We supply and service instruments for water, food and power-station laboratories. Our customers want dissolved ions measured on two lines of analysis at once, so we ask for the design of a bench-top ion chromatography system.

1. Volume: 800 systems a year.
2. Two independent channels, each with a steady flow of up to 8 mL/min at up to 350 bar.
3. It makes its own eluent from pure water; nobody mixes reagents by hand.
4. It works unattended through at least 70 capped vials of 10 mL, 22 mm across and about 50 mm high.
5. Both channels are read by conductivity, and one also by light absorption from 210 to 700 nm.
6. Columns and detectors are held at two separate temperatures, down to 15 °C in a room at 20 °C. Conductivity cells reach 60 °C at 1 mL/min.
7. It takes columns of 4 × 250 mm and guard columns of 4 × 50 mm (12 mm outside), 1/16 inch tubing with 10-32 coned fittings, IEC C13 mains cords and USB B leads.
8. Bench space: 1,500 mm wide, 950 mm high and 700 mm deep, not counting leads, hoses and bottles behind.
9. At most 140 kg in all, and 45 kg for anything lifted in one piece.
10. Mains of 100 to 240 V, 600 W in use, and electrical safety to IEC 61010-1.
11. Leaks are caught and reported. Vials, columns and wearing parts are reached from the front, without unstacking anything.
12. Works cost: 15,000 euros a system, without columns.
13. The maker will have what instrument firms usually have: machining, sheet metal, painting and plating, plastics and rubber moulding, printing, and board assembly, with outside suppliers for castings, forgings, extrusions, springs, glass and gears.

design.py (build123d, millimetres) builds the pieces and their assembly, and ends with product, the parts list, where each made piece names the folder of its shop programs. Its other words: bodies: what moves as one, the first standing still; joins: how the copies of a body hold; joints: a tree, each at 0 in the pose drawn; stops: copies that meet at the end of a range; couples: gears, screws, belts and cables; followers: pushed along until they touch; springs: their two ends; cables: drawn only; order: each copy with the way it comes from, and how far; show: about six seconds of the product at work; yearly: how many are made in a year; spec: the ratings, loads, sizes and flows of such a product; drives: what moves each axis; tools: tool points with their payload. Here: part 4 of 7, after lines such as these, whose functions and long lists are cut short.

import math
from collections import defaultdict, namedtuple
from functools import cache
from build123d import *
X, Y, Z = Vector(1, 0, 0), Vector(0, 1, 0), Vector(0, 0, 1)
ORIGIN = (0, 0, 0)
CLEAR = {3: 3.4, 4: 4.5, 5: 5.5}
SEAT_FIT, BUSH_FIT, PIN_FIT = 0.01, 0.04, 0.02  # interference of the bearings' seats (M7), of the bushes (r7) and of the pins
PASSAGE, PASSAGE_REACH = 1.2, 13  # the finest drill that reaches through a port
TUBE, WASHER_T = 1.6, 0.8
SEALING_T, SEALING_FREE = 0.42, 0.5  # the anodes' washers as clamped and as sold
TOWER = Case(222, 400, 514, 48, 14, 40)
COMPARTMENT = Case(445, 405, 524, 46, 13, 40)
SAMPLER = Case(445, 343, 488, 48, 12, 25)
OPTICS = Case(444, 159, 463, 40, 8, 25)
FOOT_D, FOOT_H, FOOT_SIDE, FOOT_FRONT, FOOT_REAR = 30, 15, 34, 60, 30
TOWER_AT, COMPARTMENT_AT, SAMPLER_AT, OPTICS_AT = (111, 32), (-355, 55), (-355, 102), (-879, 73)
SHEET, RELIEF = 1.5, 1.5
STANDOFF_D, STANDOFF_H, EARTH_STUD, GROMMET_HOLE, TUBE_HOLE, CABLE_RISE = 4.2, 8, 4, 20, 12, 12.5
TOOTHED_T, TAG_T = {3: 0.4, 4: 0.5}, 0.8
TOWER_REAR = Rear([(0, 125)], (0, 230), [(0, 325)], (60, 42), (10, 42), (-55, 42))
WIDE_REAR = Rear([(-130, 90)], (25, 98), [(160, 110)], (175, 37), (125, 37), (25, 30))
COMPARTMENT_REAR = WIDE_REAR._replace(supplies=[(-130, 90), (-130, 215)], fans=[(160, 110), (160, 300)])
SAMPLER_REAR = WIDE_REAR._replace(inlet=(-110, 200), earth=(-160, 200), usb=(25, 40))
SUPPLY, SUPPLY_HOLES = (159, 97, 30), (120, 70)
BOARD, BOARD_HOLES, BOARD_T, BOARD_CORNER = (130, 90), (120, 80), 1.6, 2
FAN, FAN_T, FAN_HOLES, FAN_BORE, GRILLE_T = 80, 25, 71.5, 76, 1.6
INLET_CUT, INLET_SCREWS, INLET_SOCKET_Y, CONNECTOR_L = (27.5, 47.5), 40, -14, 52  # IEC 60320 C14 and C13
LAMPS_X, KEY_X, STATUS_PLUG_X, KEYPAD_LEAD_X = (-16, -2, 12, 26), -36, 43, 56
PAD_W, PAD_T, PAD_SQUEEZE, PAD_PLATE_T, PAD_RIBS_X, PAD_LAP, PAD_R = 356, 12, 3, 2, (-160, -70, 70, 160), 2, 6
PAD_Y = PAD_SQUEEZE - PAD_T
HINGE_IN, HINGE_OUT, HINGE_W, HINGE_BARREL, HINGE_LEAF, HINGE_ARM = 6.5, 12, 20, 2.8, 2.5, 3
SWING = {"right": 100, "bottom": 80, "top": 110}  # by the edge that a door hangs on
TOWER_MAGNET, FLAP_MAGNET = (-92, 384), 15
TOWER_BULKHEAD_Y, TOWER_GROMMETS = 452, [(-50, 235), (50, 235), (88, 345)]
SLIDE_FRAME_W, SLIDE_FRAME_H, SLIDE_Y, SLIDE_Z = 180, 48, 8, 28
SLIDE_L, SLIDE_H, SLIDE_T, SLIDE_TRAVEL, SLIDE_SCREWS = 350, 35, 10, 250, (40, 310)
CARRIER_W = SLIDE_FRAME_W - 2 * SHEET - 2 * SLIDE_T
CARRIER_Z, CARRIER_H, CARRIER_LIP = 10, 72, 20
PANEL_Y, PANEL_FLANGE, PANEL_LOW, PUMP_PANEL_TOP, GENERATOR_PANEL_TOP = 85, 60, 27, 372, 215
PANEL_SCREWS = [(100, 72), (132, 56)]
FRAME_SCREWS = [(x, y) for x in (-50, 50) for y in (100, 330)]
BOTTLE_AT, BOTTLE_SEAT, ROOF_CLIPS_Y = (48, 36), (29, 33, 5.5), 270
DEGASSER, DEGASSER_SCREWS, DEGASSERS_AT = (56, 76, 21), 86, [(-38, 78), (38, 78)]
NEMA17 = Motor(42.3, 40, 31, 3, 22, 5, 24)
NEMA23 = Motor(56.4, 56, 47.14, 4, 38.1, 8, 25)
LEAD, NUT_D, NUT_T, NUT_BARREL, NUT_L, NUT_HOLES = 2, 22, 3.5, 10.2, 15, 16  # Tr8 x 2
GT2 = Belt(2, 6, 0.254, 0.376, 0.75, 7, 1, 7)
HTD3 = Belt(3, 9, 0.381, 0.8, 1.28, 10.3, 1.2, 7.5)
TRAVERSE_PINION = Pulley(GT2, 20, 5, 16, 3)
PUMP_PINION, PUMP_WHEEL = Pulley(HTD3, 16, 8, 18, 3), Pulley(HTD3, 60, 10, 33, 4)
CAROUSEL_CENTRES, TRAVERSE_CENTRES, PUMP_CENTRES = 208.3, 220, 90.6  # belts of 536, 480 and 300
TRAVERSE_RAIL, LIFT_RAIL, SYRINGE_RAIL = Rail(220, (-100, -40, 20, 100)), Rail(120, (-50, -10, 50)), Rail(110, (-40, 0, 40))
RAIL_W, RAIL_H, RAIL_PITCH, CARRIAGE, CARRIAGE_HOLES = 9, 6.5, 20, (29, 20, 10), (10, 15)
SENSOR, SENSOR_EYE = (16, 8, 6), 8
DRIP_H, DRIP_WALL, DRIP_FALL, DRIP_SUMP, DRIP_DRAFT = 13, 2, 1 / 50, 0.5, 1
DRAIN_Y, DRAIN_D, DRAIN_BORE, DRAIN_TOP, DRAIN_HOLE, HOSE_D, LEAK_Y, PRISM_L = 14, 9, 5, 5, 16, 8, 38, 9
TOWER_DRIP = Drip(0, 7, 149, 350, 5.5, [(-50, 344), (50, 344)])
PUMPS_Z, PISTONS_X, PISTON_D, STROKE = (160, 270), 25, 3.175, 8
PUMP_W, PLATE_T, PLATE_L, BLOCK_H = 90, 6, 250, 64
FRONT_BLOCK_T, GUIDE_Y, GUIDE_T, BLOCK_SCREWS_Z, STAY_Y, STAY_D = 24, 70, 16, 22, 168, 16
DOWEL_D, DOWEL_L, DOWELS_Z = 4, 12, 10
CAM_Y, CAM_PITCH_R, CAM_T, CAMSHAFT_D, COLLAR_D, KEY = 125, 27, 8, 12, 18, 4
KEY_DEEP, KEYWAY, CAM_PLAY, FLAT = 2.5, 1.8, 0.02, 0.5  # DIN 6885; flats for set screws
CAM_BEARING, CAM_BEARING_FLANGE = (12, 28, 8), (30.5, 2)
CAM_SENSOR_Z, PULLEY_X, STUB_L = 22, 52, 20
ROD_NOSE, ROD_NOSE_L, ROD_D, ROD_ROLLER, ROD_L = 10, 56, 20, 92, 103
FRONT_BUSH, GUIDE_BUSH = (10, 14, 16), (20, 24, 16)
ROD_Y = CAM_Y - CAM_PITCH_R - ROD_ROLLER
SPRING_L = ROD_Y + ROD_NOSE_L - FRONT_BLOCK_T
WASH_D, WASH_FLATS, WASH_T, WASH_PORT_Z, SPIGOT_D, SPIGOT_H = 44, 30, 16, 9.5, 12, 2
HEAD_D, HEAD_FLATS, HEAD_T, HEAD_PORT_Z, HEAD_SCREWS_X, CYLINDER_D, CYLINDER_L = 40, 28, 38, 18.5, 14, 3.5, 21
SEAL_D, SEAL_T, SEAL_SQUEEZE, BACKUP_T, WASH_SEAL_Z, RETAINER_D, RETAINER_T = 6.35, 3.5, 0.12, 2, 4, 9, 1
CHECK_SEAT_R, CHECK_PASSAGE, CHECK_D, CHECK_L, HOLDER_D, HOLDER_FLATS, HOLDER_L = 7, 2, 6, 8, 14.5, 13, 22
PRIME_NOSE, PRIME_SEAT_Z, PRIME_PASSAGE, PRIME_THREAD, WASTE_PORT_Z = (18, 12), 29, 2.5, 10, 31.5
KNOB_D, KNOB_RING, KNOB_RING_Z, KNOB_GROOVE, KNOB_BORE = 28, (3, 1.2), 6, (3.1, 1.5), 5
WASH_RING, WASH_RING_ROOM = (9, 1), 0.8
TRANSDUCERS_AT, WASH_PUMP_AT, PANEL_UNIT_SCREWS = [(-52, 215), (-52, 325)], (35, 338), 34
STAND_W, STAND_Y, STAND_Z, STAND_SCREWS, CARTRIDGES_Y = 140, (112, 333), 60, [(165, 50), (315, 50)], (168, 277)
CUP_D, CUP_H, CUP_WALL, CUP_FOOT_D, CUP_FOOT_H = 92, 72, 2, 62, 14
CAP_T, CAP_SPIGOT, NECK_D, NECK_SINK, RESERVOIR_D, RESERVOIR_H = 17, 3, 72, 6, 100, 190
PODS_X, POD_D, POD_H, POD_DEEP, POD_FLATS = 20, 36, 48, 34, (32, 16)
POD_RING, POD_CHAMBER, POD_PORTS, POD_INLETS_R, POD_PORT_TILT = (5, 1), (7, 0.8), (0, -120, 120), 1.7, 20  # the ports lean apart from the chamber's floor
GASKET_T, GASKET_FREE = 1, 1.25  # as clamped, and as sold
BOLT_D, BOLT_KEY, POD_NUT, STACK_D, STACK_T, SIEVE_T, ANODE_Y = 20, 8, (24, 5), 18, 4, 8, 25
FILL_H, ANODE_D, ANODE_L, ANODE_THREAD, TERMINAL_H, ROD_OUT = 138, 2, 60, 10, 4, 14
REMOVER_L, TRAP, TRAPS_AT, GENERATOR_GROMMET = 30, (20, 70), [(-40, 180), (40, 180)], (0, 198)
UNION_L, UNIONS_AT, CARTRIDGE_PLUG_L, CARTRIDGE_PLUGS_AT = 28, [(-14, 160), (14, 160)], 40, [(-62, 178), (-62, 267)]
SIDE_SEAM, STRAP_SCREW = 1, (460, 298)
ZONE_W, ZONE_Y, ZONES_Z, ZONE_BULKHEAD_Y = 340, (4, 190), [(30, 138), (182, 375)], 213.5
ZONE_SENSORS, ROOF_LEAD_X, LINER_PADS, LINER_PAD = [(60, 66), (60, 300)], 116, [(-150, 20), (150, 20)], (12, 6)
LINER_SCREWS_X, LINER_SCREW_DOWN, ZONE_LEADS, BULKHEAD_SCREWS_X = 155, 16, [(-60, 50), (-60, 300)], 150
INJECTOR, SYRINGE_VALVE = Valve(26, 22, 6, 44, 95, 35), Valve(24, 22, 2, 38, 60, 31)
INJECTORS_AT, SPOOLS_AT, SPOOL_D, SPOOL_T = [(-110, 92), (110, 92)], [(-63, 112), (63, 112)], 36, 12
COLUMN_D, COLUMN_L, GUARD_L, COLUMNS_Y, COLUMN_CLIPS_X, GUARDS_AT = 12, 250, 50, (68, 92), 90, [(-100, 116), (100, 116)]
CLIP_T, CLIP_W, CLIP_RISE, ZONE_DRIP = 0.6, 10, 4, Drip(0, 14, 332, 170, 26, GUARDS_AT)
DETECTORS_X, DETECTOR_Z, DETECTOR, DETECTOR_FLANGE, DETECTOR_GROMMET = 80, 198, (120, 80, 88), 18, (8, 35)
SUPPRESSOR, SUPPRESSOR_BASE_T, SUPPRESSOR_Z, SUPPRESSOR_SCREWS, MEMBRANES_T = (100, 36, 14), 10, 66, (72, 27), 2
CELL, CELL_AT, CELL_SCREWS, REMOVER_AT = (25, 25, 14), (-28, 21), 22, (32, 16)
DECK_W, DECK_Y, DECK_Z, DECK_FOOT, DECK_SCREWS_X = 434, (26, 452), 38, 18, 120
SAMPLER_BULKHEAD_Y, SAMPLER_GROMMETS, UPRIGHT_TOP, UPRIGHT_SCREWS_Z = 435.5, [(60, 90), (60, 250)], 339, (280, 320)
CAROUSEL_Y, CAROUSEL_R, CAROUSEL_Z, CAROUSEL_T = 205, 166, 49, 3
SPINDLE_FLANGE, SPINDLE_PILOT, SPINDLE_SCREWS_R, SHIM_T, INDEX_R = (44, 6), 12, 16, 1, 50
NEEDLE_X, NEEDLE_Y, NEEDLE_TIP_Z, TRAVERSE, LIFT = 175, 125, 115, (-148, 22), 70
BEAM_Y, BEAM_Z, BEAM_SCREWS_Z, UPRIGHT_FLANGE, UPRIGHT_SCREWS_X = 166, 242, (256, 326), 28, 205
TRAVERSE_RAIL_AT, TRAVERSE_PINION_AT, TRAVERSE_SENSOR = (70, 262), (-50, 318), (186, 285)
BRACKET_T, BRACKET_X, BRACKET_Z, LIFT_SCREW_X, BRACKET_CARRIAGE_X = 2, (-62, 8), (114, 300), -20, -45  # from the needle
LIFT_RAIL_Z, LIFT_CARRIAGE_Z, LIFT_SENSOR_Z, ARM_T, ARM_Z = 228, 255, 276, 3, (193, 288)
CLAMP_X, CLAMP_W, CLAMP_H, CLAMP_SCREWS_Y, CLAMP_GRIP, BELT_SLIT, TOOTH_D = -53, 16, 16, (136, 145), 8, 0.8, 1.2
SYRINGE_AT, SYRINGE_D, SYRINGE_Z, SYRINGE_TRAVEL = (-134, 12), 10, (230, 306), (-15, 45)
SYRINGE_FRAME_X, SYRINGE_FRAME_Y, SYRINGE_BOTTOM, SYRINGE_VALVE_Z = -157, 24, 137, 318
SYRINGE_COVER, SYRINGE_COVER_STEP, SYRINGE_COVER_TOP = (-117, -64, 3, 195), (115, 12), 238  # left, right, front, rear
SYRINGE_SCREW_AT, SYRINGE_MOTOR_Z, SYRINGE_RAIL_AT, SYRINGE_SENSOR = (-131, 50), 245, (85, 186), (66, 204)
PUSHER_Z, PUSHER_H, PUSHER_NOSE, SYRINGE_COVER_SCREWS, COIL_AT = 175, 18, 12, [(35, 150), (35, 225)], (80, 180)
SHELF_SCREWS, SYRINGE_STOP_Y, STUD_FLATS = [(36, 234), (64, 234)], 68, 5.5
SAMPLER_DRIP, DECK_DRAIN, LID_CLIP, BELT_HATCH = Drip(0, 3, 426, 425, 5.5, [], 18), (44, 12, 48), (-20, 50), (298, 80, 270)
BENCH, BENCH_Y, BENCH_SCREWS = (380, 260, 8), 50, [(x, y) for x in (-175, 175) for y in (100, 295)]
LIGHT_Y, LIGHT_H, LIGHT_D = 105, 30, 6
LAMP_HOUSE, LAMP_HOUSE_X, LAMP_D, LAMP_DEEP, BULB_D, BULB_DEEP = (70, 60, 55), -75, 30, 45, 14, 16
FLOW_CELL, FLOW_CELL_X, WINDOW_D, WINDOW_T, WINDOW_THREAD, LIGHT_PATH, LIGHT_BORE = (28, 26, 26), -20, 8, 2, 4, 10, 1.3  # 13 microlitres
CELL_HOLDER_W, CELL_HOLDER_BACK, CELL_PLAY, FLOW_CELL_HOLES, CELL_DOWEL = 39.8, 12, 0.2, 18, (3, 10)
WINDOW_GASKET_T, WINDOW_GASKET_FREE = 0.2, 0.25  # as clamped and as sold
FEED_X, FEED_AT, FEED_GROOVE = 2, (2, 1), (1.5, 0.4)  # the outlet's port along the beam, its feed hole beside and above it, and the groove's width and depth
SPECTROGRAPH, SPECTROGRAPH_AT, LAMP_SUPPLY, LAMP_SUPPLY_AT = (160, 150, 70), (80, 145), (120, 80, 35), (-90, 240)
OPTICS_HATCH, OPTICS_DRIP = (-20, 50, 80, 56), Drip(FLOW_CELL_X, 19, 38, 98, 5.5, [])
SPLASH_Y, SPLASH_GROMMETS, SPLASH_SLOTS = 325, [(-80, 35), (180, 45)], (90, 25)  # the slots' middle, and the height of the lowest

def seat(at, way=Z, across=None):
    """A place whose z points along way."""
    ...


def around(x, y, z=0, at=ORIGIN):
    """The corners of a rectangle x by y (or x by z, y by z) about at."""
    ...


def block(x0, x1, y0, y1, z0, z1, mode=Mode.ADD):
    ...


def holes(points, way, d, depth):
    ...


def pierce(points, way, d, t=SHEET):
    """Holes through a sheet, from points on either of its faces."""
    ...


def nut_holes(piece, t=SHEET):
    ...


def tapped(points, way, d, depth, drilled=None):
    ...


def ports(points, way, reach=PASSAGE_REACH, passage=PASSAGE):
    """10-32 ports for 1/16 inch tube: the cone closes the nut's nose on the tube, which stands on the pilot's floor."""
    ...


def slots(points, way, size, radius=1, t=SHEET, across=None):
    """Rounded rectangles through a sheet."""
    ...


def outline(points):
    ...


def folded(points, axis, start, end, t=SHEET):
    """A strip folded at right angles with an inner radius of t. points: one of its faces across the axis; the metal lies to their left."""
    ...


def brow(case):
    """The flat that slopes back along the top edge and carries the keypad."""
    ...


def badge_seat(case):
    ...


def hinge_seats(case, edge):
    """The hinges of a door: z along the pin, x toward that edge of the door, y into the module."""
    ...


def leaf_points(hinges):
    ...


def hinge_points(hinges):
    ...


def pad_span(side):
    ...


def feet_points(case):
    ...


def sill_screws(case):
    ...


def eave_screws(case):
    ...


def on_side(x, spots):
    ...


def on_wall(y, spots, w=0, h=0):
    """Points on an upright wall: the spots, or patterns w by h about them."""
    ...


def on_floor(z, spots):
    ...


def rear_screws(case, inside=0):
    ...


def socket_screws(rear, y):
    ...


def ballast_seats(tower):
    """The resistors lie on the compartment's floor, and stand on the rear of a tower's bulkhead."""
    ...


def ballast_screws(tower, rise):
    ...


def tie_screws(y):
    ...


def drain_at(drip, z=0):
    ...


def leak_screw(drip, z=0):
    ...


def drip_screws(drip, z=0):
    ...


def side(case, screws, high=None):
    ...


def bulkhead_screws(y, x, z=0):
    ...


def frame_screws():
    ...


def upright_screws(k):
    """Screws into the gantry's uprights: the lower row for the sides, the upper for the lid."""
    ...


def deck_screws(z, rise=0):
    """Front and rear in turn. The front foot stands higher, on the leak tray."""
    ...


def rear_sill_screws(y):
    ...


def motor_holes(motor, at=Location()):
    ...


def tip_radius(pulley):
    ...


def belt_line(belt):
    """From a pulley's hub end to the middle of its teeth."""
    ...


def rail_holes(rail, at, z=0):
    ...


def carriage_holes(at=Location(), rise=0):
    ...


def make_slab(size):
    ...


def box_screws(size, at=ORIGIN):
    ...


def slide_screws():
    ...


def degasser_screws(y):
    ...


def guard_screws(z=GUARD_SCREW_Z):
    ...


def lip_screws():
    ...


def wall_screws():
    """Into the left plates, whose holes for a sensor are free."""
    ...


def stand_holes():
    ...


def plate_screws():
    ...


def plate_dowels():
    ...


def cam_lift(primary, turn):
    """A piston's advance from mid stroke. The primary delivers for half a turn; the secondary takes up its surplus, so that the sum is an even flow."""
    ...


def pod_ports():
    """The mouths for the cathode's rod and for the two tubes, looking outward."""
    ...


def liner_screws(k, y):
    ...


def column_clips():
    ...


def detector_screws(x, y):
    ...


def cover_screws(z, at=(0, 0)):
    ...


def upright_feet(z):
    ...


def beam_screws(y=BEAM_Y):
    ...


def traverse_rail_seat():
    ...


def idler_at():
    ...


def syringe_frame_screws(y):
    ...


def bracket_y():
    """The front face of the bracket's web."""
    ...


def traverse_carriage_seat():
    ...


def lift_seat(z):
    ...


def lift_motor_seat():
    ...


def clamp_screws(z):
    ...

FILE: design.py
def make_needle_bracket():
    (left, right), (low, high), back = BRACKET_X, BRACKET_Z, bracket_y() + BRACKET_T
    with BuildPart() as bracket:
        add(folded([(NEEDLE_Y - 10, low), (back, low), (back, high), (NEEDLE_Y - 23, high)], "x", left, right, BRACKET_T))
        block(left, LIFT_SCREW_X - 12, 0, back, low, BEAM_Z, Mode.SUBTRACT)
        block(left, -right, 0, back, low, low + 3 * BRACKET_T, Mode.SUBTRACT)
        slots([(right, NEEDLE_Y, low)], Z, (2 * right + 2.5, 2.5), 1.25, BRACKET_T)  # the foot guides the needle, and strips off a vial that rises with it
        pierce([lift_motor_seat().position], Z, NEMA17.pilot + 0.3, BRACKET_T)
        pierce(motor_holes(NEMA17, lift_motor_seat()), Z, CLEAR[3], BRACKET_T)
        pierce(carriage_holes(traverse_carriage_seat()), Y, CLEAR[3], BRACKET_T)
        nut_holes("Needle bracket", BRACKET_T)
    return bracket.part


def make_needle_arm():
    (low, high), back = ARM_Z, bracket_y() - CARRIAGE[2]
    with BuildPart() as arm:
        add(folded([(NEEDLE_Y - 8, low), (back, low), (back, high), (NEEDLE_Y - 14, high)], "x", LIFT_SCREW_X - 14, 8, ARM_T))
        pierce([(0, NEEDLE_Y, low)], Z, 5, ARM_T)
        pierce([(0, NEEDLE_Y, high)], Z, 9, ARM_T)  # for the needle and its tube
        block(LIFT_SCREW_X - 14, -8, 0, back, low, low + 3 * ARM_T, Mode.SUBTRACT)
        slots([(LIFT_SCREW_X - 10, NEEDLE_Y, high)], Z, (20 + NUT_BARREL + 0.2, NUT_BARREL + 0.2), NUT_BARREL, ARM_T)
        pierce(around(0, NUT_HOLES, at=(LIFT_SCREW_X, NEEDLE_Y, high)), Z, 3.2, ARM_T)
        pierce(carriage_holes(lift_seat(LIFT_CARRIAGE_Z)), Y, CLEAR[3], ARM_T)
    return arm.part


def traverse_belt_y():
    return BEAM_Y - 1 - belt_line(GT2)


def belt_run():
    return TRAVERSE_PINION_AT[1] - tip_radius(TRAVERSE_PINION)


def clamp_back():
    return traverse_belt_y() + GT2.width / 2 + 1


def tooth_pockets():
    return [(CLAMP_X + k * GT2.pitch, clamp_back(), belt_run() + GT2.groove + 0.1 - TOOTH_D / 2) for k in range(-3, 4)]


def make_belt_clamp():
    """The belt's lower run is pushed in sideways: its back into the slit, seven of its teeth into the pockets."""
    low, run, back = BRACKET_Z[1], belt_run(), clamp_back()
    with BuildPart() as clamp:
        block(CLAMP_X - CLAMP_W / 2, CLAMP_X + CLAMP_W / 2, CLAMP_SCREWS_Y[0] - 5, back, low, low + CLAMP_H)
        holes(tooth_pockets(), -Y, TOOTH_D, CLAMP_GRIP)
        block(CLAMP_X - CLAMP_W, CLAMP_X + CLAMP_W, back - CLAMP_GRIP, back, run + 0.1 - BELT_SLIT, run + 0.1, Mode.SUBTRACT)
        holes(clamp_screws(low), Z, CLEAR[3], CLAMP_H)
    return clamp.part


# The syringe unit

def syringe_wall():
    return SYRINGE_FRAME_X + SHEET


def syringe_seat(z):
    return seat((syringe_wall(), SYRINGE_RAIL_AT[0], z), X, Z)


def syringe_motor_seat():
    return seat((*SYRINGE_SCREW_AT, SYRINGE_MOTOR_Z), -Z, X)


def syringe_valve_seat():
    return seat((SYRINGE_AT[0], SYRINGE_FRAME_Y + SHEET, SYRINGE_VALVE_Z), -Y)


def syringe_stop():
    """A stud that the pusher meets at the bottom of its stroke; at the top it meets the end of its slot."""
    return SYRINGE_STOP_Y, PUSHER_Z - PUSHER_H + SYRINGE_TRAVEL[0] - STUD_FLATS / 2


def make_syringe_frame():
    left, right, front, x = SYRINGE_FRAME_X, SYRINGE_COVER[1] - SHEET, SYRINGE_FRAME_Y, SYRINGE_AT[0]
    with BuildPart() as frame:
        add(folded([(left - 22, BEAM_Y - SHEET), (left, BEAM_Y - SHEET), (left, front), (right, front), (right, front + 18)], "z", SYRINGE_BOTTOM, UPRIGHT_TOP))
        block(left, left + SHEET, SYRINGE_STOP_Y - 12, SYRINGE_RAIL_AT[0] + 10, SYRINGE_RAIL_AT[1] - SYRINGE_RAIL.length / 2, SYRINGE_BOTTOM)
        slots([(x, front, SYRINGE_BOTTOM)], Y, (2 * (PUSHER_Z + SYRINGE_TRAVEL[1] - SYRINGE_BOTTOM), PUSHER_NOSE + 2), 0.8, across=Z)
        pierce([syringe_valve_seat().position], Y, SYRINGE_VALVE.head + 0.4)
        pierce(on_wall(front, [(x, SYRINGE_VALVE_Z)], SYRINGE_VALVE.screws) + syringe_frame_screws(BEAM_Y), Y, CLEAR[3])
        nut_holes("Syringe frame")
        pierce(on_side(left, SHELF_SCREWS), X, CLEAR[3])
    return frame.part


def make_motor_shelf():
    (x, y), top = SYRINGE_SCREW_AT, SYRINGE_MOTOR_Z
    with BuildPart() as shelf:
        add(folded([(x + 23, top), (syringe_wall(), top), (syringe_wall(), top - 18)], "y", y - 22, y + 22))
        pierce([(x, y, top)], Z, NEMA17.pilot + 0.3)
        pierce(motor_holes(NEMA17, syringe_motor_seat()), Z, CLEAR[3])
        nut_holes("Motor shelf")
    return shelf.part


def make_pusher():
    (x, y), left, low = SYRINGE_SCREW_AT, syringe_wall() + CARRIAGE[2], PUSHER_Z - PUSHER_H
    nose, right, rear = SYRINGE_AT[0], SYRINGE_SCREW_AT[0] + 12, SYRINGE_RAIL_AT[0] + 12
    with BuildPart() as pusher:
        with BuildSketch(Plane.XY.offset(low)) as plan:
            add(outline([(nose - PUSHER_NOSE / 2, SYRINGE_AT[1] - 6), (nose + PUSHER_NOSE / 2, SYRINGE_AT[1] - 6), (nose + PUSHER_NOSE / 2, y - 22), (right, y - 10), (right, y + 14), (left + 17, y + 20), (left + 17, rear), (left, rear), (left, y - 14), (nose - PUSHER_NOSE / 2, y - 22)]))
            fillet(plan.vertices().sort_by(Axis.Y)[:2], 4)
            fillet([v for v in plan.vertices() if round(v.Y - y) in (-22, 20)], 6)
        extrude(amount=PUSHER_H)
        holes([(x, y, low)], Z, NUT_BARREL + 0.3, PUSHER_H)
        holes(around(0, NUT_HOLES, at=(x, y, low)) + [(*SYRINGE_AT, low)], Z, CLEAR[3], PUSHER_H)
        holes(carriage_holes(syringe_seat(PUSHER_Z - PUSHER_H / 2)), X, CLEAR[3], 17)
    return pusher.part


def make_syringe_cover():
    (left, right, front, rear), (step, out) = SYRINGE_COVER, SYRINGE_COVER_STEP
    with BuildPart() as cover:
        add(folded([(left, SYRINGE_FRAME_Y - 1), (left, front), (right, front), (right, step), (right + out, step), (right + out, rear)], "z", SYRINGE_BOTTOM, SYRINGE_COVER_TOP))
        pierce(on_side(right, SYRINGE_COVER_SCREWS), X, CLEAR[3])
        nut_holes("Syringe cover")
    return cover.part


# ---------------------------------------------------------------- optical detector

def bench_top():
    return STANDOFF_H + BENCH[2]


def cell_holder_screws(at=ORIGIN):
    return around(CELL_HOLDER_W - 16, 0, at=Vector(at) + Y * (FLOW_CELL[1] + CELL_HOLDER_BACK) / 2)


def bench_unit_screws(z):
    units = [(LAMP_HOUSE, (LAMP_HOUSE_X, LIGHT_Y)), (SPECTROGRAPH, SPECTROGRAPH_AT), (LAMP_SUPPLY, LAMP_SUPPLY_AT)]
    return [p for size, at in units for p in box_screws(size, (*at, z))] + cell_holder_screws((FLOW_CELL_X, LIGHT_Y, z))


def make_optical_base():
    with BuildPart() as base:
        with BuildSketch():
            with Locations((0, BENCH_Y)):
                RectangleRounded(*BENCH[:2], 6, align=(Align.CENTER, Align.MIN))
        extrude(amount=BENCH[2])
        slots([(FLOW_CELL_X, BENCH_Y, 0)], Z, (2 * (OPTICS_DRIP.y + OPTICS_DRIP.l + 1 - BENCH_Y), OPTICS_DRIP.w + 2), 5, BENCH[2], Y)  # round the leak tray
        holes(on_floor(0, BENCH_SCREWS), Z, CLEAR[3], BENCH[2])
        holes(bench_unit_screws(0), Z, CLEAR[4], BENCH[2])
    return base.part


def make_lamp_house():
    """The tungsten lamp shines from -x through the deuterium lamp and the lens."""
    l, w, high = LAMP_HOUSE
    with BuildPart() as house:
        add(make_slab(LAMP_HOUSE))
        holes([(0, 0, high)], -Z, LAMP_D, LAMP_DEEP)
        tapped(around(0, LAMP_D + 10, at=(0, 0, high)), -Z, 3, 8)
        holes([(-l / 2, 0, LIGHT_H)], X, BULB_D, BULB_DEEP)
        tapped(around(0, BULB_D + 10, at=(-l / 2, 0, LIGHT_H)), X, 3, 8)
        holes([(-l / 2, 0, LIGHT_H)], X, LIGHT_D, l)
        holes([(l / 2, 0, LIGHT_H)], -X, WINDOW_D + 0.1, WINDOW_T)
        tapped(box_screws(LAMP_HOUSE), Z, 4, 10)
    return house.part


def flow_cell_feeds():
    """Where the inlet, below the beam, and the outlet, above it, come out in the windows' seats."""
    (y, z), x = FEED_AT, LIGHT_PATH / 2 - WINDOW_GASKET_T
    return [Vector(-x, -z, -y), Vector(x, y, z)]


def flow_cell_ports():
    (_, w, high), y = FLOW_CELL, FEED_AT[0]
    return [((-FEED_X, -w / 2, -y), Y), ((FEED_X, y, high / 2), -Z)]


def flow_cell_holes(y, z=0):
    """The two screws, and the two dowels."""
    corners = around(FLOW_CELL_HOLES, 0, FLOW_CELL_HOLES, (0, y, z))
    return corners[::3], corners[1:3]

def make_flow_cell():
    """The light runs along x, through its origin. The liquid takes a Z: a groove in each seat leads it across the window, and it sweeps the whole bore between them."""
    (l, w, _), (wide, deep) = FLOW_CELL, FEED_GROOVE
    screws, dowels = flow_cell_holes(w / 2)
    with BuildPart() as cell:
        Box(*FLOW_CELL)
        for s in (-1, 1):
            tapped([(s * l / 2, 0, 0)], -s * X, 10, WINDOW_THREAD + 1.5, WINDOW_THREAD + 4)
            holes([(s * l / 2, 0, 0)], -s * X, WINDOW_D + 0.1, (l - LIGHT_PATH) / 2 + WINDOW_GASKET_T)
        for s, (at, way), feed in zip((-1, 1), flow_cell_ports(), flow_cell_feeds()):
            ports([at], way, (feed - Vector(at)).dot(way))
            holes([feed], -s * X, PASSAGE, s * feed.X - FEED_X + PASSAGE / 2 + 0.1)
            aside = feed - X * feed.X
            with BuildSketch(Plane(feed - aside / 2, x_dir=aside, z_dir=s * X)):
                SlotCenterToCenter(aside.length, wide)
            extrude(amount=-deep, mode=Mode.SUBTRACT)
        holes([(-l / 2, 0, 0)], X, LIGHT_BORE, l)
        holes(screws, -Y, CLEAR[3], w)
        holes(dowels, -Y, CELL_DOWEL[0] + 0.1, CELL_DOWEL[1] / 2 + 1)
    return cell.part


def make_cell_holder():
    """Its cheeks shroud the beam from the lamp house to the spectrograph. The cell slides in from the front, onto two dowels."""
    (l, w, high), half = FLOW_CELL, CELL_HOLDER_W / 2
    screws, dowels = flow_cell_holes(w / 2, LIGHT_H)
    with BuildPart() as holder:
        block(-half, half, -w / 2, w / 2 + CELL_HOLDER_BACK, 0, LIGHT_H + high / 2)
        block(-(l + CELL_PLAY) / 2, (l + CELL_PLAY) / 2, -w / 2, w / 2, 0, LIGHT_H + high / 2, Mode.SUBTRACT)
        holes([(-half, 0, LIGHT_H)], X, LIGHT_D, CELL_HOLDER_W)
        holes(screws, Y, 3, CELL_HOLDER_BACK)
        holes(dowels, Y, CELL_DOWEL[0] - PIN_FIT, CELL_HOLDER_BACK)
        tapped(cell_holder_screws(), Z, 4, 10)
    return holder.part


# ---------------------------------------------------------------- clinch nuts M3
# For each sheet: points on the face that they stand on, and the way that this face looks

def inward(x, spots):
    return [(on_side(-x, spots), X), (on_side(x, spots), -X)]


def chassis_nuts(case, rear):
    return [*inward(case.w / 2 - 2 * SHEET, sill_screws(case)), (socket_screws(rear, case.d - SHEET), -Y)]


def panel_nuts(points):
    return [*inward(CARRIER_W / 2 - 2 * SHEET, PANEL_SCREWS), (degasser_screws(PANEL_Y) + points, Y)]


def deck_nuts(z):
    middle = (0, CAROUSEL_Y)
    return bulkhead_screws(SAMPLER_BULKHEAD_Y, BULKHEAD_SCREWS_X, z) + cover_screws(z, middle) + upright_feet(z) + [(0, CAROUSEL_Y + INDEX_R + SENSOR_EYE, z)]


def detector_nuts(y):
    return on_wall(y, [(0, SUPPRESSOR_Z)], *SUPPRESSOR_SCREWS) + on_wall(y, [CELL_AT], 0, CELL_SCREWS) + on_wall(y, [REMOVER_AT])


NUTS = {
    "Tower chassis": [*chassis_nuts(TOWER, TOWER_REAR), (tie_screws(TOWER.d - SHEET), -Y)],
    "Tower top": [*inward(TOWER.w / 2 - 2 * SHEET, eave_screws(TOWER)), (rear_screws(TOWER, 2 * SHEET), -Y)],
    "Tower bulkhead": [(bulkhead_screws(TOWER_BULKHEAD_Y, FRAME_SCREWS[-1][0], 2 * SHEET), Z), (ballast_screws(True, -SHEET), -Y)],
    "Slide frame": [(on_floor(2 * SHEET, FRAME_SCREWS), Z)],
    "Carrier": [(drip_screws(TOWER_DRIP, CARRIER_Z), -Z), *inward(CARRIER_W / 2 - SHEET, guard_screws())],
    "Pump panel": panel_nuts(on_wall(PANEL_Y, [*TRANSDUCERS_AT, WASH_PUMP_AT], PANEL_UNIT_SCREWS)),
    "Generator panel": panel_nuts(on_wall(PANEL_Y, TRAPS_AT + UNIONS_AT)),
    "Cartridge stand": [*inward(CARRIER_W / 2 - 2 * SHEET, STAND_SCREWS), (on_floor(STAND_Z - SHEET, CARTRIDGE_PLUGS_AT), -Z)],
    "Drive wall": [(on_side(CARRIER_W / 2 - SHEET, lip_screws()), -X)],
    "Compartment chassis": [*chassis_nuts(COMPARTMENT, COMPARTMENT_REAR), (ballast_screws(False, -SHEET), -Z)],
    "Compartment top": [(rear_screws(COMPARTMENT, 2 * SHEET), -Y)],
    "Seam strap": [(on_side(SHEET / 2, [STRAP_SCREW]), X)],
    "Compartment frame": inward(COMPARTMENT.w / 2 - 2 * SHEET, frame_screws()),
    "Zone bulkhead": [(bulkhead_screws(ZONE_BULKHEAD_Y, BULKHEAD_SCREWS_X, 2 * SHEET), Z), (bulkhead_screws(ZONE_BULKHEAD_Y, BULKHEAD_SCREWS_X, COMPARTMENT.h - 2 * SHEET), -Z),
                      (liner_screws(0, ZONE_BULKHEAD_Y + SHEET) + liner_screws(1, ZONE_BULKHEAD_Y + SHEET), Y)],
    "Lower liner": [(on_wall(ZONE_Y[1], [ZONE_SENSORS[0], *SPOOLS_AT]), Y), (on_floor(ZONES_Z[0][0], column_clips()) + drip_screws(ZONE_DRIP, ZONES_Z[0][0]), -Z)],
    "Upper liner": [(on_wall(ZONE_Y[1], [ZONE_SENSORS[1]]) + detector_screws(-DETECTORS_X, ZONE_Y[1]) + detector_screws(DETECTORS_X, ZONE_Y[1]), Y), (drip_screws(ZONE_DRIP, ZONES_Z[1][0]), -Z)],
    "Detector housing": [(detector_nuts(SHEET - DETECTOR[1]), Y)],
    "Sampler chassis": [*inward(SAMPLER.w / 2 - 2 * SHEET, sill_screws(SAMPLER)), (rear_sill_screws(SAMPLER.d - 2 * SHEET), -Y), (drip_screws(SAMPLER_DRIP), -Z)],
    "Sampler rear panel": [(socket_screws(SAMPLER_REAR, SAMPLER.d - SHEET), -Y)],
    "Sampler lid": [(rear_screws(SAMPLER, 2 * SHEET), -Y)],
    "Deck": [(deck_screws(2 * SHEET, SAMPLER_DRIP.h), Z), (deck_nuts(DECK_Z - SHEET), -Z)],
    "Upright": [(on_side(SAMPLER.w / 2 - 2 * SHEET, upright_screws(0) + upright_screws(1)), -X), (beam_screws(BEAM_Y + 2 * SHEET)[2:], Y), (beam_screws(SAMPLER_BULKHEAD_Y - SHEET)[2:], -Y)],
    "Beam": [(rail_holes(TRAVERSE_RAIL, traverse_rail_seat(), -SHEET) + syringe_frame_screws(BEAM_Y + SHEET) + on_wall(BEAM_Y + SHEET, [TRAVERSE_SENSOR, idler_at()[::2]]), Y)],
    "Needle bracket": [(clamp_screws(BRACKET_Z[1] - BRACKET_T), -Z), (rail_holes(LIFT_RAIL, lift_seat(LIFT_RAIL_Z), -BRACKET_T) + [(0, bracket_y() + BRACKET_T, LIFT_SENSOR_Z)], Y)],
    "Syringe frame": [(rail_holes(SYRINGE_RAIL, syringe_seat(SYRINGE_RAIL_AT[1]), -SHEET) + on_side(SYRINGE_FRAME_X, [SYRINGE_SENSOR, syringe_stop()]) + on_side(SYRINGE_COVER[1] - 2 * SHEET, SYRINGE_COVER_SCREWS), -X)],
    "Motor shelf": [(on_side(syringe_wall() + SHEET, SHELF_SCREWS), X)],
    "Syringe cover": [(on_side(SYRINGE_COVER[1] - SHEET, [COIL_AT]), -X)],
    "Optics chassis": [*chassis_nuts(OPTICS, WIDE_REAR), (drip_screws(OPTICS_DRIP), -Z)],
    "Optics bulkhead": [(bulkhead_screws(0, BULKHEAD_SCREWS_X, 2 * SHEET), Z)],
    "Splash wall": [(bulkhead_screws(SPLASH_Y, BULKHEAD_SCREWS_X, 2 * SHEET), Z)],
}


# ---------------------------------------------------------------- where each copy stands, in the order of assembly

places, bodies = defaultdict(list), defaultdict(list, frame=[])
order, joins, joints, stops, couples, followers, springs, drives, tools = ([] for _ in range(9))
# The screws of the drives, rails and pulleys go in with thread locker


class Bench:
    """A sub-assembly that is built aside, in its own coordinates."""

    def __init__(self, name, at=Location(), body="frame"):
        self.name, self.at, self.body, self.steps = name, at, body, []

    def aside(self, name, at=Location(), body=None):
        return Bench(f"{self.name} {name}", self.at * at, body or self.body)

    def point(self, p):
        return [round(v, 3) for v in (self.at * Pos(p)).position]

    def way(self, way):
        return [round(b - a, 3) for a, b in zip(self.point(ORIGIN), self.point(way))]

    def copy(self, piece, at, body=None):
        places[piece].append(self.at * at)
        bodies[body or self.body].append(name := f"{piece}-{len(places[piece])}")
        return name

    def step(self, names, way, travel, **words):
        self.steps.append({"put": names, **({"from": self.way(way), "travel": travel} if way else {}), **words})
        return names

    def put(self, piece, at=Location(), way=None, travel=0, join=None, body=None, **words):
        """One copy, or a list of them, that comes from way; join: the copy that holds it, and how."""
        names = self.step([self.copy(piece, spot, body) for spot in (at if isinstance(at, list) else [at])], way, travel, **words)
        joins.extend([name, *join] for name in names if join)
        return names if isinstance(at, list) else names[0]

    def sheet(self, piece, way=None, travel=0, at=Location(), body=None):
        """A sheet whose clinch nuts are pressed in before it is fitted."""
        b = self.aside(f"{piece.lower()} {len(places[piece]) + 1}", at, body) if way else self
        name = b.put(piece)
        for points, side in NUTS[piece]:
            b.put("Clinch nut M3", [seat(p, side) for p in points], side, 4, (name, "press"))
        if way:
            self.fit(b, way, travel)
        return name

    def unit(self, way, travel, *parts):
        """The parts of one bought unit: piece, place and body of each."""
        return self.step([self.copy(*part) for part in parts], way, travel)

    def screws(self, piece, points, way):
        """Screws whose heads face way."""
        size = piece.rpartition("x")[2]
        return self.put(piece, [seat(p, way) for p in points], way, (float(size) if size[0].isdigit() else 13) + 3)

    def fit(self, group, way, travel, **words):
        order.append({"group": group.name, "steps": group.steps})
        self.step(["@" + group.name], way, travel, **words)

    def joint(self, name, kind, at, axis, span=None, on=None, **words):
        joints.append({"name": name, "type": kind, "on": on or self.body, "moves": name, "at": self.point(at), "axis": self.way(axis), **({"range": list(span)} if span else {}), **words})


def up(at, z):
    return at * Pos(0, 0, z)


def normal(at):
    return at.z_axis.direction


def earth_point(b, wall, at):
    """A flush stud through a sheet. The toothed washer bites through any paint, and the nut clamps the tag on it."""
    b.put("Earth stud", at, -normal(at), 12, (wall, "press"))
    for piece, rise in (("Toothed washer M4", 0), ("Earth tag", TOOTHED_T[4]), ("Earth nut", TOOTHED_T[4] + TAG_T)):
        b.put(piece, up(at, SHEET + rise), normal(at), 30)


def electrics(b, wall, case, rear, board):
    """What a rear wall carries."""
    back, inside = case.d, case.d - SHEET
    earth_point(b, wall, seat(*on_wall(back, [rear.earth]), -Y))
    b.put("Standoff", [seat(p, -Y) for p in on_wall(back, [rear.board], *BOARD_HOLES)], Y, 12, (wall, "press"))
    b.inlet = b.put("Mains inlet", seat(*on_wall(back, [rear.inlet]), Y, -X), Y, 40)  # its wires end in fully insulated receptacles
    b.put("USB socket", seat(*on_wall(back, [rear.usb]), Y), Y, 25)
    b.screws("Screw M3x6", socket_screws(rear, back + 3), Y)
    b.put("Power supply", [seat(p, -Y) for p in on_wall(inside, rear.supplies)], -Y, 40)
    b.screws("Screw M3x5", on_wall(back, rear.supplies, *SUPPLY_HOLES), Y)
    b.put("Fan", [seat(p, -Y) for p in on_wall(inside, rear.fans)], -Y, 40)
    b.screws("Fan screw", on_wall(back, rear.fans, FAN_HOLES, FAN_HOLES), Y)
    b.put(board, seat(*on_wall(back - STANDOFF_H, [rear.board]), -Y), -Y, 40)
    b.screws("Screw M3x6", on_wall(back - STANDOFF_H - BOARD_T, [rear.board], *BOARD_HOLES), -Y)


def begin_module(name, at, chassis, case, drip, rear, board=None):
    """The chassis with its feet and its drain, and the electrics if it has a rear wall."""
    m = Bench(name, at)
    m.case, m.drip, m.rear, m.chassis = case, drip, rear, m.sheet(chassis)
    m.put("Clinch nut M5", [Pos(x, y, SHEET) for x, y, _ in feet_points(case)], Z, 5, (m.chassis, "press"))
    m.feet = m.put("Foot", [Pos(p) for p in feet_points(case)], -Z, 10)
    m.put("Drain elbow", Pos(drain_at(drip)), -Z, 8, (m.chassis, "press"))
    if board:
        electrics(m, m.chassis, case, rear, board)
    return m


def grommets(b, spots, y):
    b.put("Grommet", [seat(p, Y) for p in on_wall(y, spots)], -Y, 8)


def sensor(b, piece, at):
    b.put(piece, at, normal(at), 8)
    b.screws("Screw M3x6", [up(at, 2).position], normal(at))


def drip_tray(b, piece, drip, z, screws=True):
    tray = b.put(piece, Pos(0, 0, z), Z, drip.spigot + 20)
    if screws and drip.screws:
        b.screws("Cap screw M3x16", on_floor(z + DRIP_H, drip.screws), Z)
    return tray


def leak_sensor(b, drip, z):
    b.put("Leak sensor", seat(leak_screw(drip, z + DRIP_H), Z, -Y), Z, PRISM_L + 3)
    b.screws("Cap screw M3x18", [leak_screw(drip, z + DRIP_H + 2)], Z)


def ballasts(b, tower):
    seats = ballast_seats(tower)
    b.put("Ballast resistor", seats, normal(seats[0]), 30)
    b.screws("Screw M3x5", ballast_screws(tower, 2), normal(seats[0]))


def side_screws(m, s, spots, screw="Cover screw"):
    """A toothed washer under the sill's rear screw bites through the paint, and earths the side."""
    (front, rear), x = sill_screws(m.case), s * m.case.w / 2
    m.put("Toothed washer M3", seat((x, *rear), s * X), s * X, 5)
    m.screws(screw, on_side(x + s * TOOTHED_T[3], [rear]) + on_side(x, [front, *spots]), s * X)


def roof(m, top, clips=(), along=Y, travel=50):
    b = m.aside("roof")
    m.top = b.sheet(top)
    for p in on_floor(m.case.h - SHEET, clips):
        b.put("Cable clip", seat(p, -Z, along), -Z, 45, (m.top, "glue"))
    m.fit(b, Z, travel)
    if m.case != SAMPLER:
        m.screws("Screw M3x5", rear_screws(m.case), Y)


def sides(m, left, right):
    for s, side in ((-1, left), (1, right)):
        m.put(side, Pos(s * (m.case.w - SHEET) / 2, 0, 0), s * X, 20)
        side_screws(m, s, eave_screws(m.case))


def dress(b, front, case, keypad):
    on = brow(case)
    b.put("Status board", on.location, on.z_dir, 15, (front, "glue"))
    b.put("Key cap", on.location * Pos(KEY_X, 0, 0), on.z_dir, 15)
    b.put(keypad, on.location, on.z_dir, 15, (front, "glue"))
    b.put("Badge", badge_seat(case).location, badge_seat(case).z_dir, 8, (front, "glue"))


def hang_door(m, name, piece, edge, magnets, meets, keypad=None, pad=0):
    """A door with its friction hinges and magnets, screwed to the module through the wall beside each hinge."""
    hinges, kind, swing = hinge_seats(m.case, edge), edge.capitalize() + " hinge", SWING[edge]
    b = m.aside(name, body=name)
    door = b.put(piece)
    magnet = b.put("Magnet", [seat(p, -Y) for p in magnets], Y, 8, (door, "glue"))[0]
    pairs = [b.unit(Y, 30, (kind + " leaf", at), (kind + " arm", at, m.body)) for at in hinges]
    b.screws("Tapping screw", [p + Y * HINGE_LEAF for p in leaf_points(hinges)], Y)
    if keypad:
        dress(b, door, m.case, keypad)
    if pad:
        which, at = "Upper" if pad > 0 else "Lower", seat((0, PAD_Y, sum(pad_span(pad)) / 2), Y)
        plate = b.put(which + " pad plate", up(at, -PAD_PLATE_T), Y, 25, (door, "glue"))
        b.put(which + " pad", at, Y, 25, (plate, "glue"))
    m.fit(b, -Y, 60)
    m.screws("Hinge screw", hinge_points(hinges), hinges[0].x_axis.direction)
    m.joint(name, "hinge", hinges[0].position, normal(hinges[0]), (0, swing), holds_by=pairs[0])
    stops.extend([{"joint": name, "at": 0, "between": [magnet, meets]}, {"joint": name, "at": swing, "between": pairs[0]}])


def motor(b, piece, size, at, name, way, travel, nut=None):
    """A stepper on its seat, with the rotor on a hinge of its own."""
    b.joint(name, "hinge", at.position, normal(at))
    return b.unit(way, travel, (piece, at), (piece + " rotor", at, name), *[nut] * bool(nut))


def pulley(b, piece, size, at, body, travel=25):
    wheel = b.put(piece, at, normal(at) * math.copysign(1, travel), abs(travel), body=body)
    long = {3: 5, 4: 8}[size.screw]
    b.put(f"Set screw M{size.screw}x{long}", at * seat((size.bore / 2 - FLAT + long, 0, size.belt.hub / 2), X), at.x_axis.direction, size.hub / 2 + 2, body=body)
    return wheel


def rail(b, piece, size, at, carriage_at, body, screw="Cap screw M3x6"):
    parts = b.unit(normal(at), 15, (piece, at), (piece + " carriage", carriage_at, body))
    b.screws(screw, rail_holes(size, at, 3), normal(at))
    return parts


def bearing(b, piece, at, way, body, seat_of, travel=15):
    inner, outer = b.unit(way, travel, (piece + " inner", at, body), (piece + " outer", at))
    joins.append([outer, seat_of, "press"])
    return inner


def fittings(b, spots, piece="Fitting"):
    return [b.put(piece, at, normal(at), 14) for at in spots]


def electrode(b, piece, at, nut="Fitting"):
    b.put(piece, at, normal(at), 25, (*fittings(b, [at], nut), "crimp"))


def clipped(b, clip, piece, d, spots, middle=None, screw="Screw M3x4", later=None):
    """A column in its spring clips; later: the bench on which it is pushed into them."""
    clips = b.put(clip, spots, normal(spots[0]), 8)
    b.screws(screw, [up(at, CLIP_T).position for at in spots], normal(spots[0]))
    column = (later or b).put(piece, up(middle or spots[0], CLIP_RISE + d / 2) * Rot(0, 90, 0), normal(spots[0]), 30)
    joins.extend([column, one, "clamp"] for one in clips)


def valve(b, piece, size, at, name, span, rated):
    parts = b.unit(-normal(at), size.long + 5, (piece, at), (piece + " rotor", at, name))
    b.screws("Screw M3x6", [(at * Pos(p)).position for p in around(size.screws, 0, at=(0, 0, SHEET))], normal(at))
    b.joint(name, "hinge", at.position, normal(at), span)
    drives.append({"joint": name, "by": parts, "rated": rated, "peak": round(1.5 * rated, 2), "speed": 240})


# The towers

def begin_tower(name, z, board, panel, degasser):
    """The housing, and the carrier with its slides and its panel."""
    m = begin_module(name, Pos(*TOWER_AT, z), "Tower chassis", TOWER, TOWER_DRIP, TOWER_REAR, board)
    wall = m.aside("bulkhead")
    wall.sheet("Tower bulkhead")
    if name == "generator":
        ballasts(wall, True)
    m.fit(wall, -Y, 30)
    m.screws("Screw M3x5", bulkhead_screws(TOWER_BULKHEAD_Y, FRAME_SCREWS[-1][0]), -Z)
    grommets(m, TOWER_GROMMETS, TOWER_BULKHEAD_Y)
    c = m.aside("carrier", body=name + " slide")
    c.sheet("Carrier")
    c.tray = drip_tray(c, "Tower tray", TOWER_DRIP, CARRIER_Z + SHEET)
    leak_sensor(c, TOWER_DRIP, CARRIER_Z + SHEET)
    for s in (-1, 1):
        at = seat((s * (SLIDE_FRAME_W / 2 - SHEET), SLIDE_Y, SLIDE_Z), -s * X, Y)
        rails = c.unit(s * X, 15, ("Ball slide inner", at), ("Ball slide outer", at, "frame"))
        c.screws("Screw M3x4", on_side(s * (CARRIER_W / 2 - SHEET), slide_screws()), -s * X)
    m.joint(c.body, "slide", (0, SLIDE_Y, SLIDE_Z), -Y, (0, SLIDE_TRAVEL), after={name + " door": SWING["right"]})
    stops.extend({"joint": c.body, "at": end, "between": rails} for end in (0, SLIDE_TRAVEL))
    p = c.aside("panel")
    p.sheet(panel)
    p.put(degasser, [seat(spot, -Y) for spot in on_wall(PANEL_Y - SHEET, DEGASSERS_AT)], -Y, 10)
    p.screws("Screw M3x6", degasser_screws(PANEL_Y - SHEET - 2.5), -Y)
    c.fit(p, Z, 80)
    for s in (-1, 1):
        c.screws("Screw M3x5", on_side(s * CARRIER_W / 2, PANEL_SCREWS), s * X)
    return m, c


def end_tower(m, c, name):
    c.sheet("Slide frame", -Z, 55, body="frame")
    for s in (-1, 1):
        bodies["frame"] += [bodies[c.body].pop(bodies[c.body].index(one)) for one in c.screws("Screw M3x4", on_side(s * SLIDE_FRAME_W / 2, slide_screws()), s * X)]
    m.fit(c, Z, 400)
    m.screws("Screw M3x5", on_floor(0, FRAME_SCREWS), -Z)
    roof(m, "Tower top", [(x, ROOF_CLIPS_Y) for x, _ in TOWER_GROMMETS])
    sides(m, "Tower latch side", "Tower side")
    hang_door(m, name + " door", "Tower door", "right", [(TOWER_MAGNET[0], 0, TOWER_MAGNET[1])], m.top, "Narrow keypad")


def cartridge(c, k):
    """Its tubes and its lead are fitted before the cup is welded on. They end on the panel's front and in a plug on the stand, where the user parts them."""
    b = c.aside(f"cartridge {k + 1}", Pos(0, CARTRIDGES_Y[k], STAND_Z))
    under = CUP_H - CAP_SPIGOT
    bottom, ledge, recess = under - GASKET_T - POD_H, under - GASKET_T - POD_DEEP, CUP_H + CAP_T - NECK_SINK
    cap, anode = b.put("Cartridge cap", Pos(0, 0, under)), seat((0, ANODE_Y, under), -Z)
    b.put("Sealing washer", up(anode, (SEALING_T - SEALING_FREE) / 2), -Z, 5)
    b.put("Anode", up(anode, SEALING_T), -Z, ANODE_L + 3)
    for side, x, turn in (("left", -PODS_X, 0), ("right", PODS_X, 180)):
        p = b.aside(side + " pod", Location((x, 0, 0), turn))
        p.put("Pod", Pos(0, 0, bottom))
        p.put("Pod ring", Pos(0, 0, ledge - POD_CHAMBER[1] / 2), Z, 40)
        p.put("Membrane stack", Pos(0, 0, ledge), Z, 40)
        p.put("Sieve", Pos(0, 0, ledge + STACK_T), Z, 40)
        p.put("Compression bolt", Pos(0, 0, ledge + STACK_T + SIEVE_T), Z, 30)
        p.put("Pod gasket", Pos(0, 0, under - GASKET_T), Z, 30)
        rod, *tubes = [Pos(0, 0, bottom) * at for at in pod_ports()]
        fittings(p, tubes, "Tube nut")
        electrode(p, "Cathode pin", rod, "Tube nut")
        b.fit(p, -Z, 30)
        b.put("Pod nut", Location((x, 0, recess), 90), Z, 12)
    b.put("Reservoir", Pos(0, 0, recess), Z, 70, (cap, "weld"))  # spin welds; the bottle is filled through its vent only afterwards
    cup = b.put("Cartridge cup", way=-Z, travel=80, join=(cap, "weld"))
    c.fit(b, Z, 40)
    return cup


def generator():
    m, c = begin_tower("generator", FOOT_H, "Control board", "Generator panel", "Eluent degasser")
    grommets(c, [GENERATOR_GROMMET], PANEL_Y - SHEET)
    for trap, union in zip(on_wall(PANEL_Y - SHEET, TRAPS_AT), on_wall(PANEL_Y - SHEET, UNIONS_AT)):
        clipped(c, "Small clip", "Tube union", COLUMN_D, [seat(union, -Y, Z)])
        clipped(c, "Large clip", "Trap column", TRAP[0], [seat(trap, -Y, Z)])
    stand = c.sheet("Cartridge stand", Y, 260)
    for s in (-1, 1):
        c.screws("Screw M3x5", on_side(s * CARRIER_W / 2, STAND_SCREWS), s * X)
    c.put("Grommet", [seat(p, -Z) for p in stand_holes()], Z, 8)
    for p in on_floor(STAND_Z, CARTRIDGE_PLUGS_AT):
        clipped(c, "Small clip", "Cartridge plug", COLUMN_D, [seat(p, Z, Y)])
    joins.extend([cartridge(c, k), stand, "rests"] for k in (0, 1))
    end_tower(m, c, "generator")
    inlet = seat(*on_wall(TOWER.d, [TOWER_REAR.inlet]), Y, -X)
    m.put("Cord connector", inlet * Pos(0, INLET_SOCKET_Y, 3), Y, 20, (m.inlet, "press"))  # it is plugged in, and its contacts hold it
    return m


def pin_and_screw(b, plate, s, spots):
    """The dowels line the blocks up with a side plate before their screws go in."""
    outside = s * (PUMP_W / 2 + PLATE_T)
    b.put("Dowel", [seat(p, -s * X) for p in on_side(outside, plate_dowels()[spots])], s * X, DOWEL_L + 3, (plate, "press"))
    b.screws("Cap screw M4x12", on_side(outside, plate_screws()[spots]), s * X)


def cross_block(b, piece, bush, y, bush_y, plate, spots):
    g = b.aside(piece.lower())
    g.put(bush, [seat((x, bush_y, 0), Y) for x in (-PISTONS_X, PISTONS_X)], Y, 20, (g.put(piece, seat((0, y, 0), Y)), "press"))
    b.fit(g, -Y, y + 30)
    pin_and_screw(b, plate, 1, spots)


def pump_drive(c, k):
    b, shaft, side = c.aside(f"drive {k}", Pos(0, PANEL_Y, PUMPS_Z[k - 1])), f"camshaft {k}", PUMP_W / 2
    axis, motor_at = seat((0, CAM_Y, 0), X, -Y), seat((side, CAM_Y + PUMP_CENTRES, 0), X, Z)
    b.joint(shaft, "hinge", axis.position, X)
    right = b.put("Side plate", seat((side, 0, 0), X, Y))
    sensor(b, "Home sensor", seat((side, CAM_Y - SENSOR_EYE, CAM_SENSOR_Z), -X, Y))
    inners = [bearing(b, "Cam bearing", seat((side - CAM_BEARING_FLANGE[1], CAM_Y, 0), X), -X, shaft, right)]
    g, cams = b.aside("camshaft", axis, shaft), {}
    camshaft = g.put("Camshaft")
    for stage, s in (("primary", 1), ("secondary", -1)):
        g.put("Key", seat((CAMSHAFT_D / 2 - KEY_DEEP, 0, s * PISTONS_X), X, Z), X, 8)
        cams[stage] = g.put(stage.capitalize() + " cam", Pos(0, 0, s * PISTONS_X - CAM_T / 2), s * Z, 55)
        g.put("Cam spacer", seat((0, 0, s * (PISTONS_X + CAM_T / 2)), s * Z), s * Z, 50)
    b.fit(g, -X, 35)
    cross_block(b, "Guide block", "Guide bush", GUIDE_Y, GUIDE_Y, right, slice(2, 4))
    for stage, x in (("primary", PISTONS_X), ("secondary", -PISTONS_X)):
        piston, roller, centre = f"{stage} piston {k}", f"{stage} roller {k}", (x, ROD_Y + ROD_ROLLER, 0)
        lifts = [round(cam_lift(stage == "primary", a), 2) for a in range(0, 360, 10)]
        b.joint(piston, "slide", centre, -Y, (min(lifts), max(lifts)))
        b.joint(roller, "hinge", centre, X, on=piston)
        g = b.aside(stage + " rod", body=piston)
        rod = g.put("Push rod", seat((x, ROD_Y, 0), Y))
        _, outer = g.unit(Y, 25, ("Roller inner", seat(centre, X)), ("Roller outer", seat(centre, X), roller))
        g.put("Roller pin", seat(Vector(centre) - X * 9, X), X, 22, (rod, "press"))
        b.fit(g, -Y, 110)
        followers.append({"joint": piston, "between": [outer, cams[stage]], "toward": -1})
        spring = b.put("Return spring", seat((x, FRONT_BLOCK_T, 0), Y), -Y, 60)
        springs.append({"copy": spring, "from": [b.body, b.point((x, FRONT_BLOCK_T, 0))], "to": [piston, b.point((x, FRONT_BLOCK_T + SPRING_L, 0))]})
    cross_block(b, "Front block", "Front bush", 0, FRONT_BLOCK_T - FRONT_BUSH[2], right, slice(2))
    b.put("Stay", seat((-side, STAY_Y, 0), X), Z, 45)
    b.screws("Cap screw M5x16", [(side + PLATE_T, STAY_Y, 0)], X)
    stepper = motor(b, "Pump motor", NEMA23, motor_at, f"pump motor {k}", -X, 40)
    b.screws("Cap screw M4x12", motor_holes(NEMA23, up(motor_at, PLATE_T)), X)
    g = b.aside("left plate")
    left = g.put("Side plate", seat((-side - PLATE_T, 0, 0), X, Y))
    inners.append(bearing(g, "Cam bearing", seat((CAM_BEARING_FLANGE[1] - side, CAM_Y, 0), -X), X, shaft, left))
    b.fit(g, -X, 20)
    joins.extend([one, camshaft, "press"] for one in inners)
    pin_and_screw(b, left, -1, slice(4))
    b.screws("Cap screw M5x16", [(-side - PLATE_T, STAY_Y, 0)], -X)
    wheel = pulley(b, "Pump wheel", PUMP_WHEEL, up(axis, PULLEY_X), shaft)
    pinion = pulley(b, "Pump pinion", PUMP_PINION, up(motor_at, PULLEY_X - side), f"pump motor {k}")
    belt = b.put("Pump belt", seat((PULLEY_X + belt_line(HTD3), CAM_Y + PUMP_CENTRES, 0), X, -Y), in_place="wound")  # each belt is slipped over its pulleys while the motor is loose
    couples.append({"follows": f"pump motor {k}", "drive": shaft, "between": [pinion, wheel], "belt": belt})
    drives.append({"joint": shaft, "by": stepper, "rated": 2.2, "peak": 4.2, "speed": 960})
    c.fit(b, Y, 280)

def pump_heads(c, k):
    z = PUMPS_Z[k - 1]
    c.screws("Cap screw M4x10", on_wall(PANEL_Y - SHEET, [(0, z)], 0, 2 * BLOCK_SCREWS_Z), -Y)
    for stage, x in (("primary", PISTONS_X), ("secondary", -PISTONS_X)):
        c.put("Piston", seat((x, PANEL_Y + ROD_Y, z), -Y), -Y, 20, body=f"{stage} piston {k}")
        w = c.aside(f"{stage} wash {k}", seat((x, PANEL_Y - SHEET, z), -Y))
        housing = w.put("Wash housing")
        w.put("Piston seal", Pos(0, 0, WASH_SEAL_Z), -Z, 14)
        w.put("Seal retainer", Pos(0, 0, WASH_SEAL_Z - RETAINER_T), -Z, 10, (housing, "press"))
        fittings(w, [seat((0, s * WASH_FLATS / 2, WASH_PORT_Z), s * Y) for s in (-1, 1)])
        w.put("Wash ring", Pos(0, 0, WASH_T + SPIGOT_H - WASH_RING_ROOM / 2), Z, 5)
        c.fit(w, -Y, 45)
        h = c.aside(f"{stage} head {k}", seat((x, PANEL_Y - SHEET - WASH_T, z), -Y))
        h.put(stage.capitalize() + " head")
        h.put("Piston seal", Pos(0, 0, SPIGOT_H + BACKUP_T), -Z, 12)
        h.put("Backup washer", Pos(0, 0, SPIGOT_H), -Z, 8)
        for s in (-1, 1):
            port = seat((0, s * CHECK_SEAT_R, HEAD_PORT_Z), s * Y)
            if stage == "primary":
                h.put("Check cartridge", port if s > 0 else up(port, CHECK_L) * Rot(180, 0, 0), s * Y, 18)
                h.put("Check holder", port, s * Y, 18)
            fittings(h, [up(port, HOLDER_L if stage == "primary" else HEAD_FLATS / 2 - CHECK_SEAT_R)])
        if stage == "secondary":
            fittings(h, [seat((0, -HEAD_FLATS / 2, WASTE_PORT_Z), -Y)])
        c.fit(h, -Y, 25)
        screws = on_wall(PANEL_Y - SHEET - WASH_T - HEAD_T, [(x, z)], 2 * HEAD_SCREWS_X)
        c.put("Washer", [seat(p, -Y) for p in screws], -Y, 5)
        c.screws("Cap screw M4x65", [Vector(p) - Y * WASHER_T for p in screws], -Y)
    v = h.aside("priming valve", Pos(0, 0, PRIME_SEAT_Z))
    v.put("Priming knob")
    v.put("Knob ring", Pos(0, 0, KNOB_RING_Z), -Z, 12)
    c.fit(v, -Y, 26)


def guards(c):
    side, wall = CARRIER_W / 2 + SHEET, c.aside("drive wall")
    wall.sheet("Drive wall")
    c.fit(wall, None, 0, path=[[-7, 0, 0], [0, 280, 0]])
    c.screws("Screw M3x6", on_side(-PUMP_W / 2 - PLATE_T - SHEET, wall_screws()), -X)
    c.screws("Screw M3x5", on_side(-side, guard_screws()), -X)
    c.put("Belt guard", way=X, travel=10)
    c.screws("Screw M3x5", on_side(side, guard_screws() + lip_screws()), X)
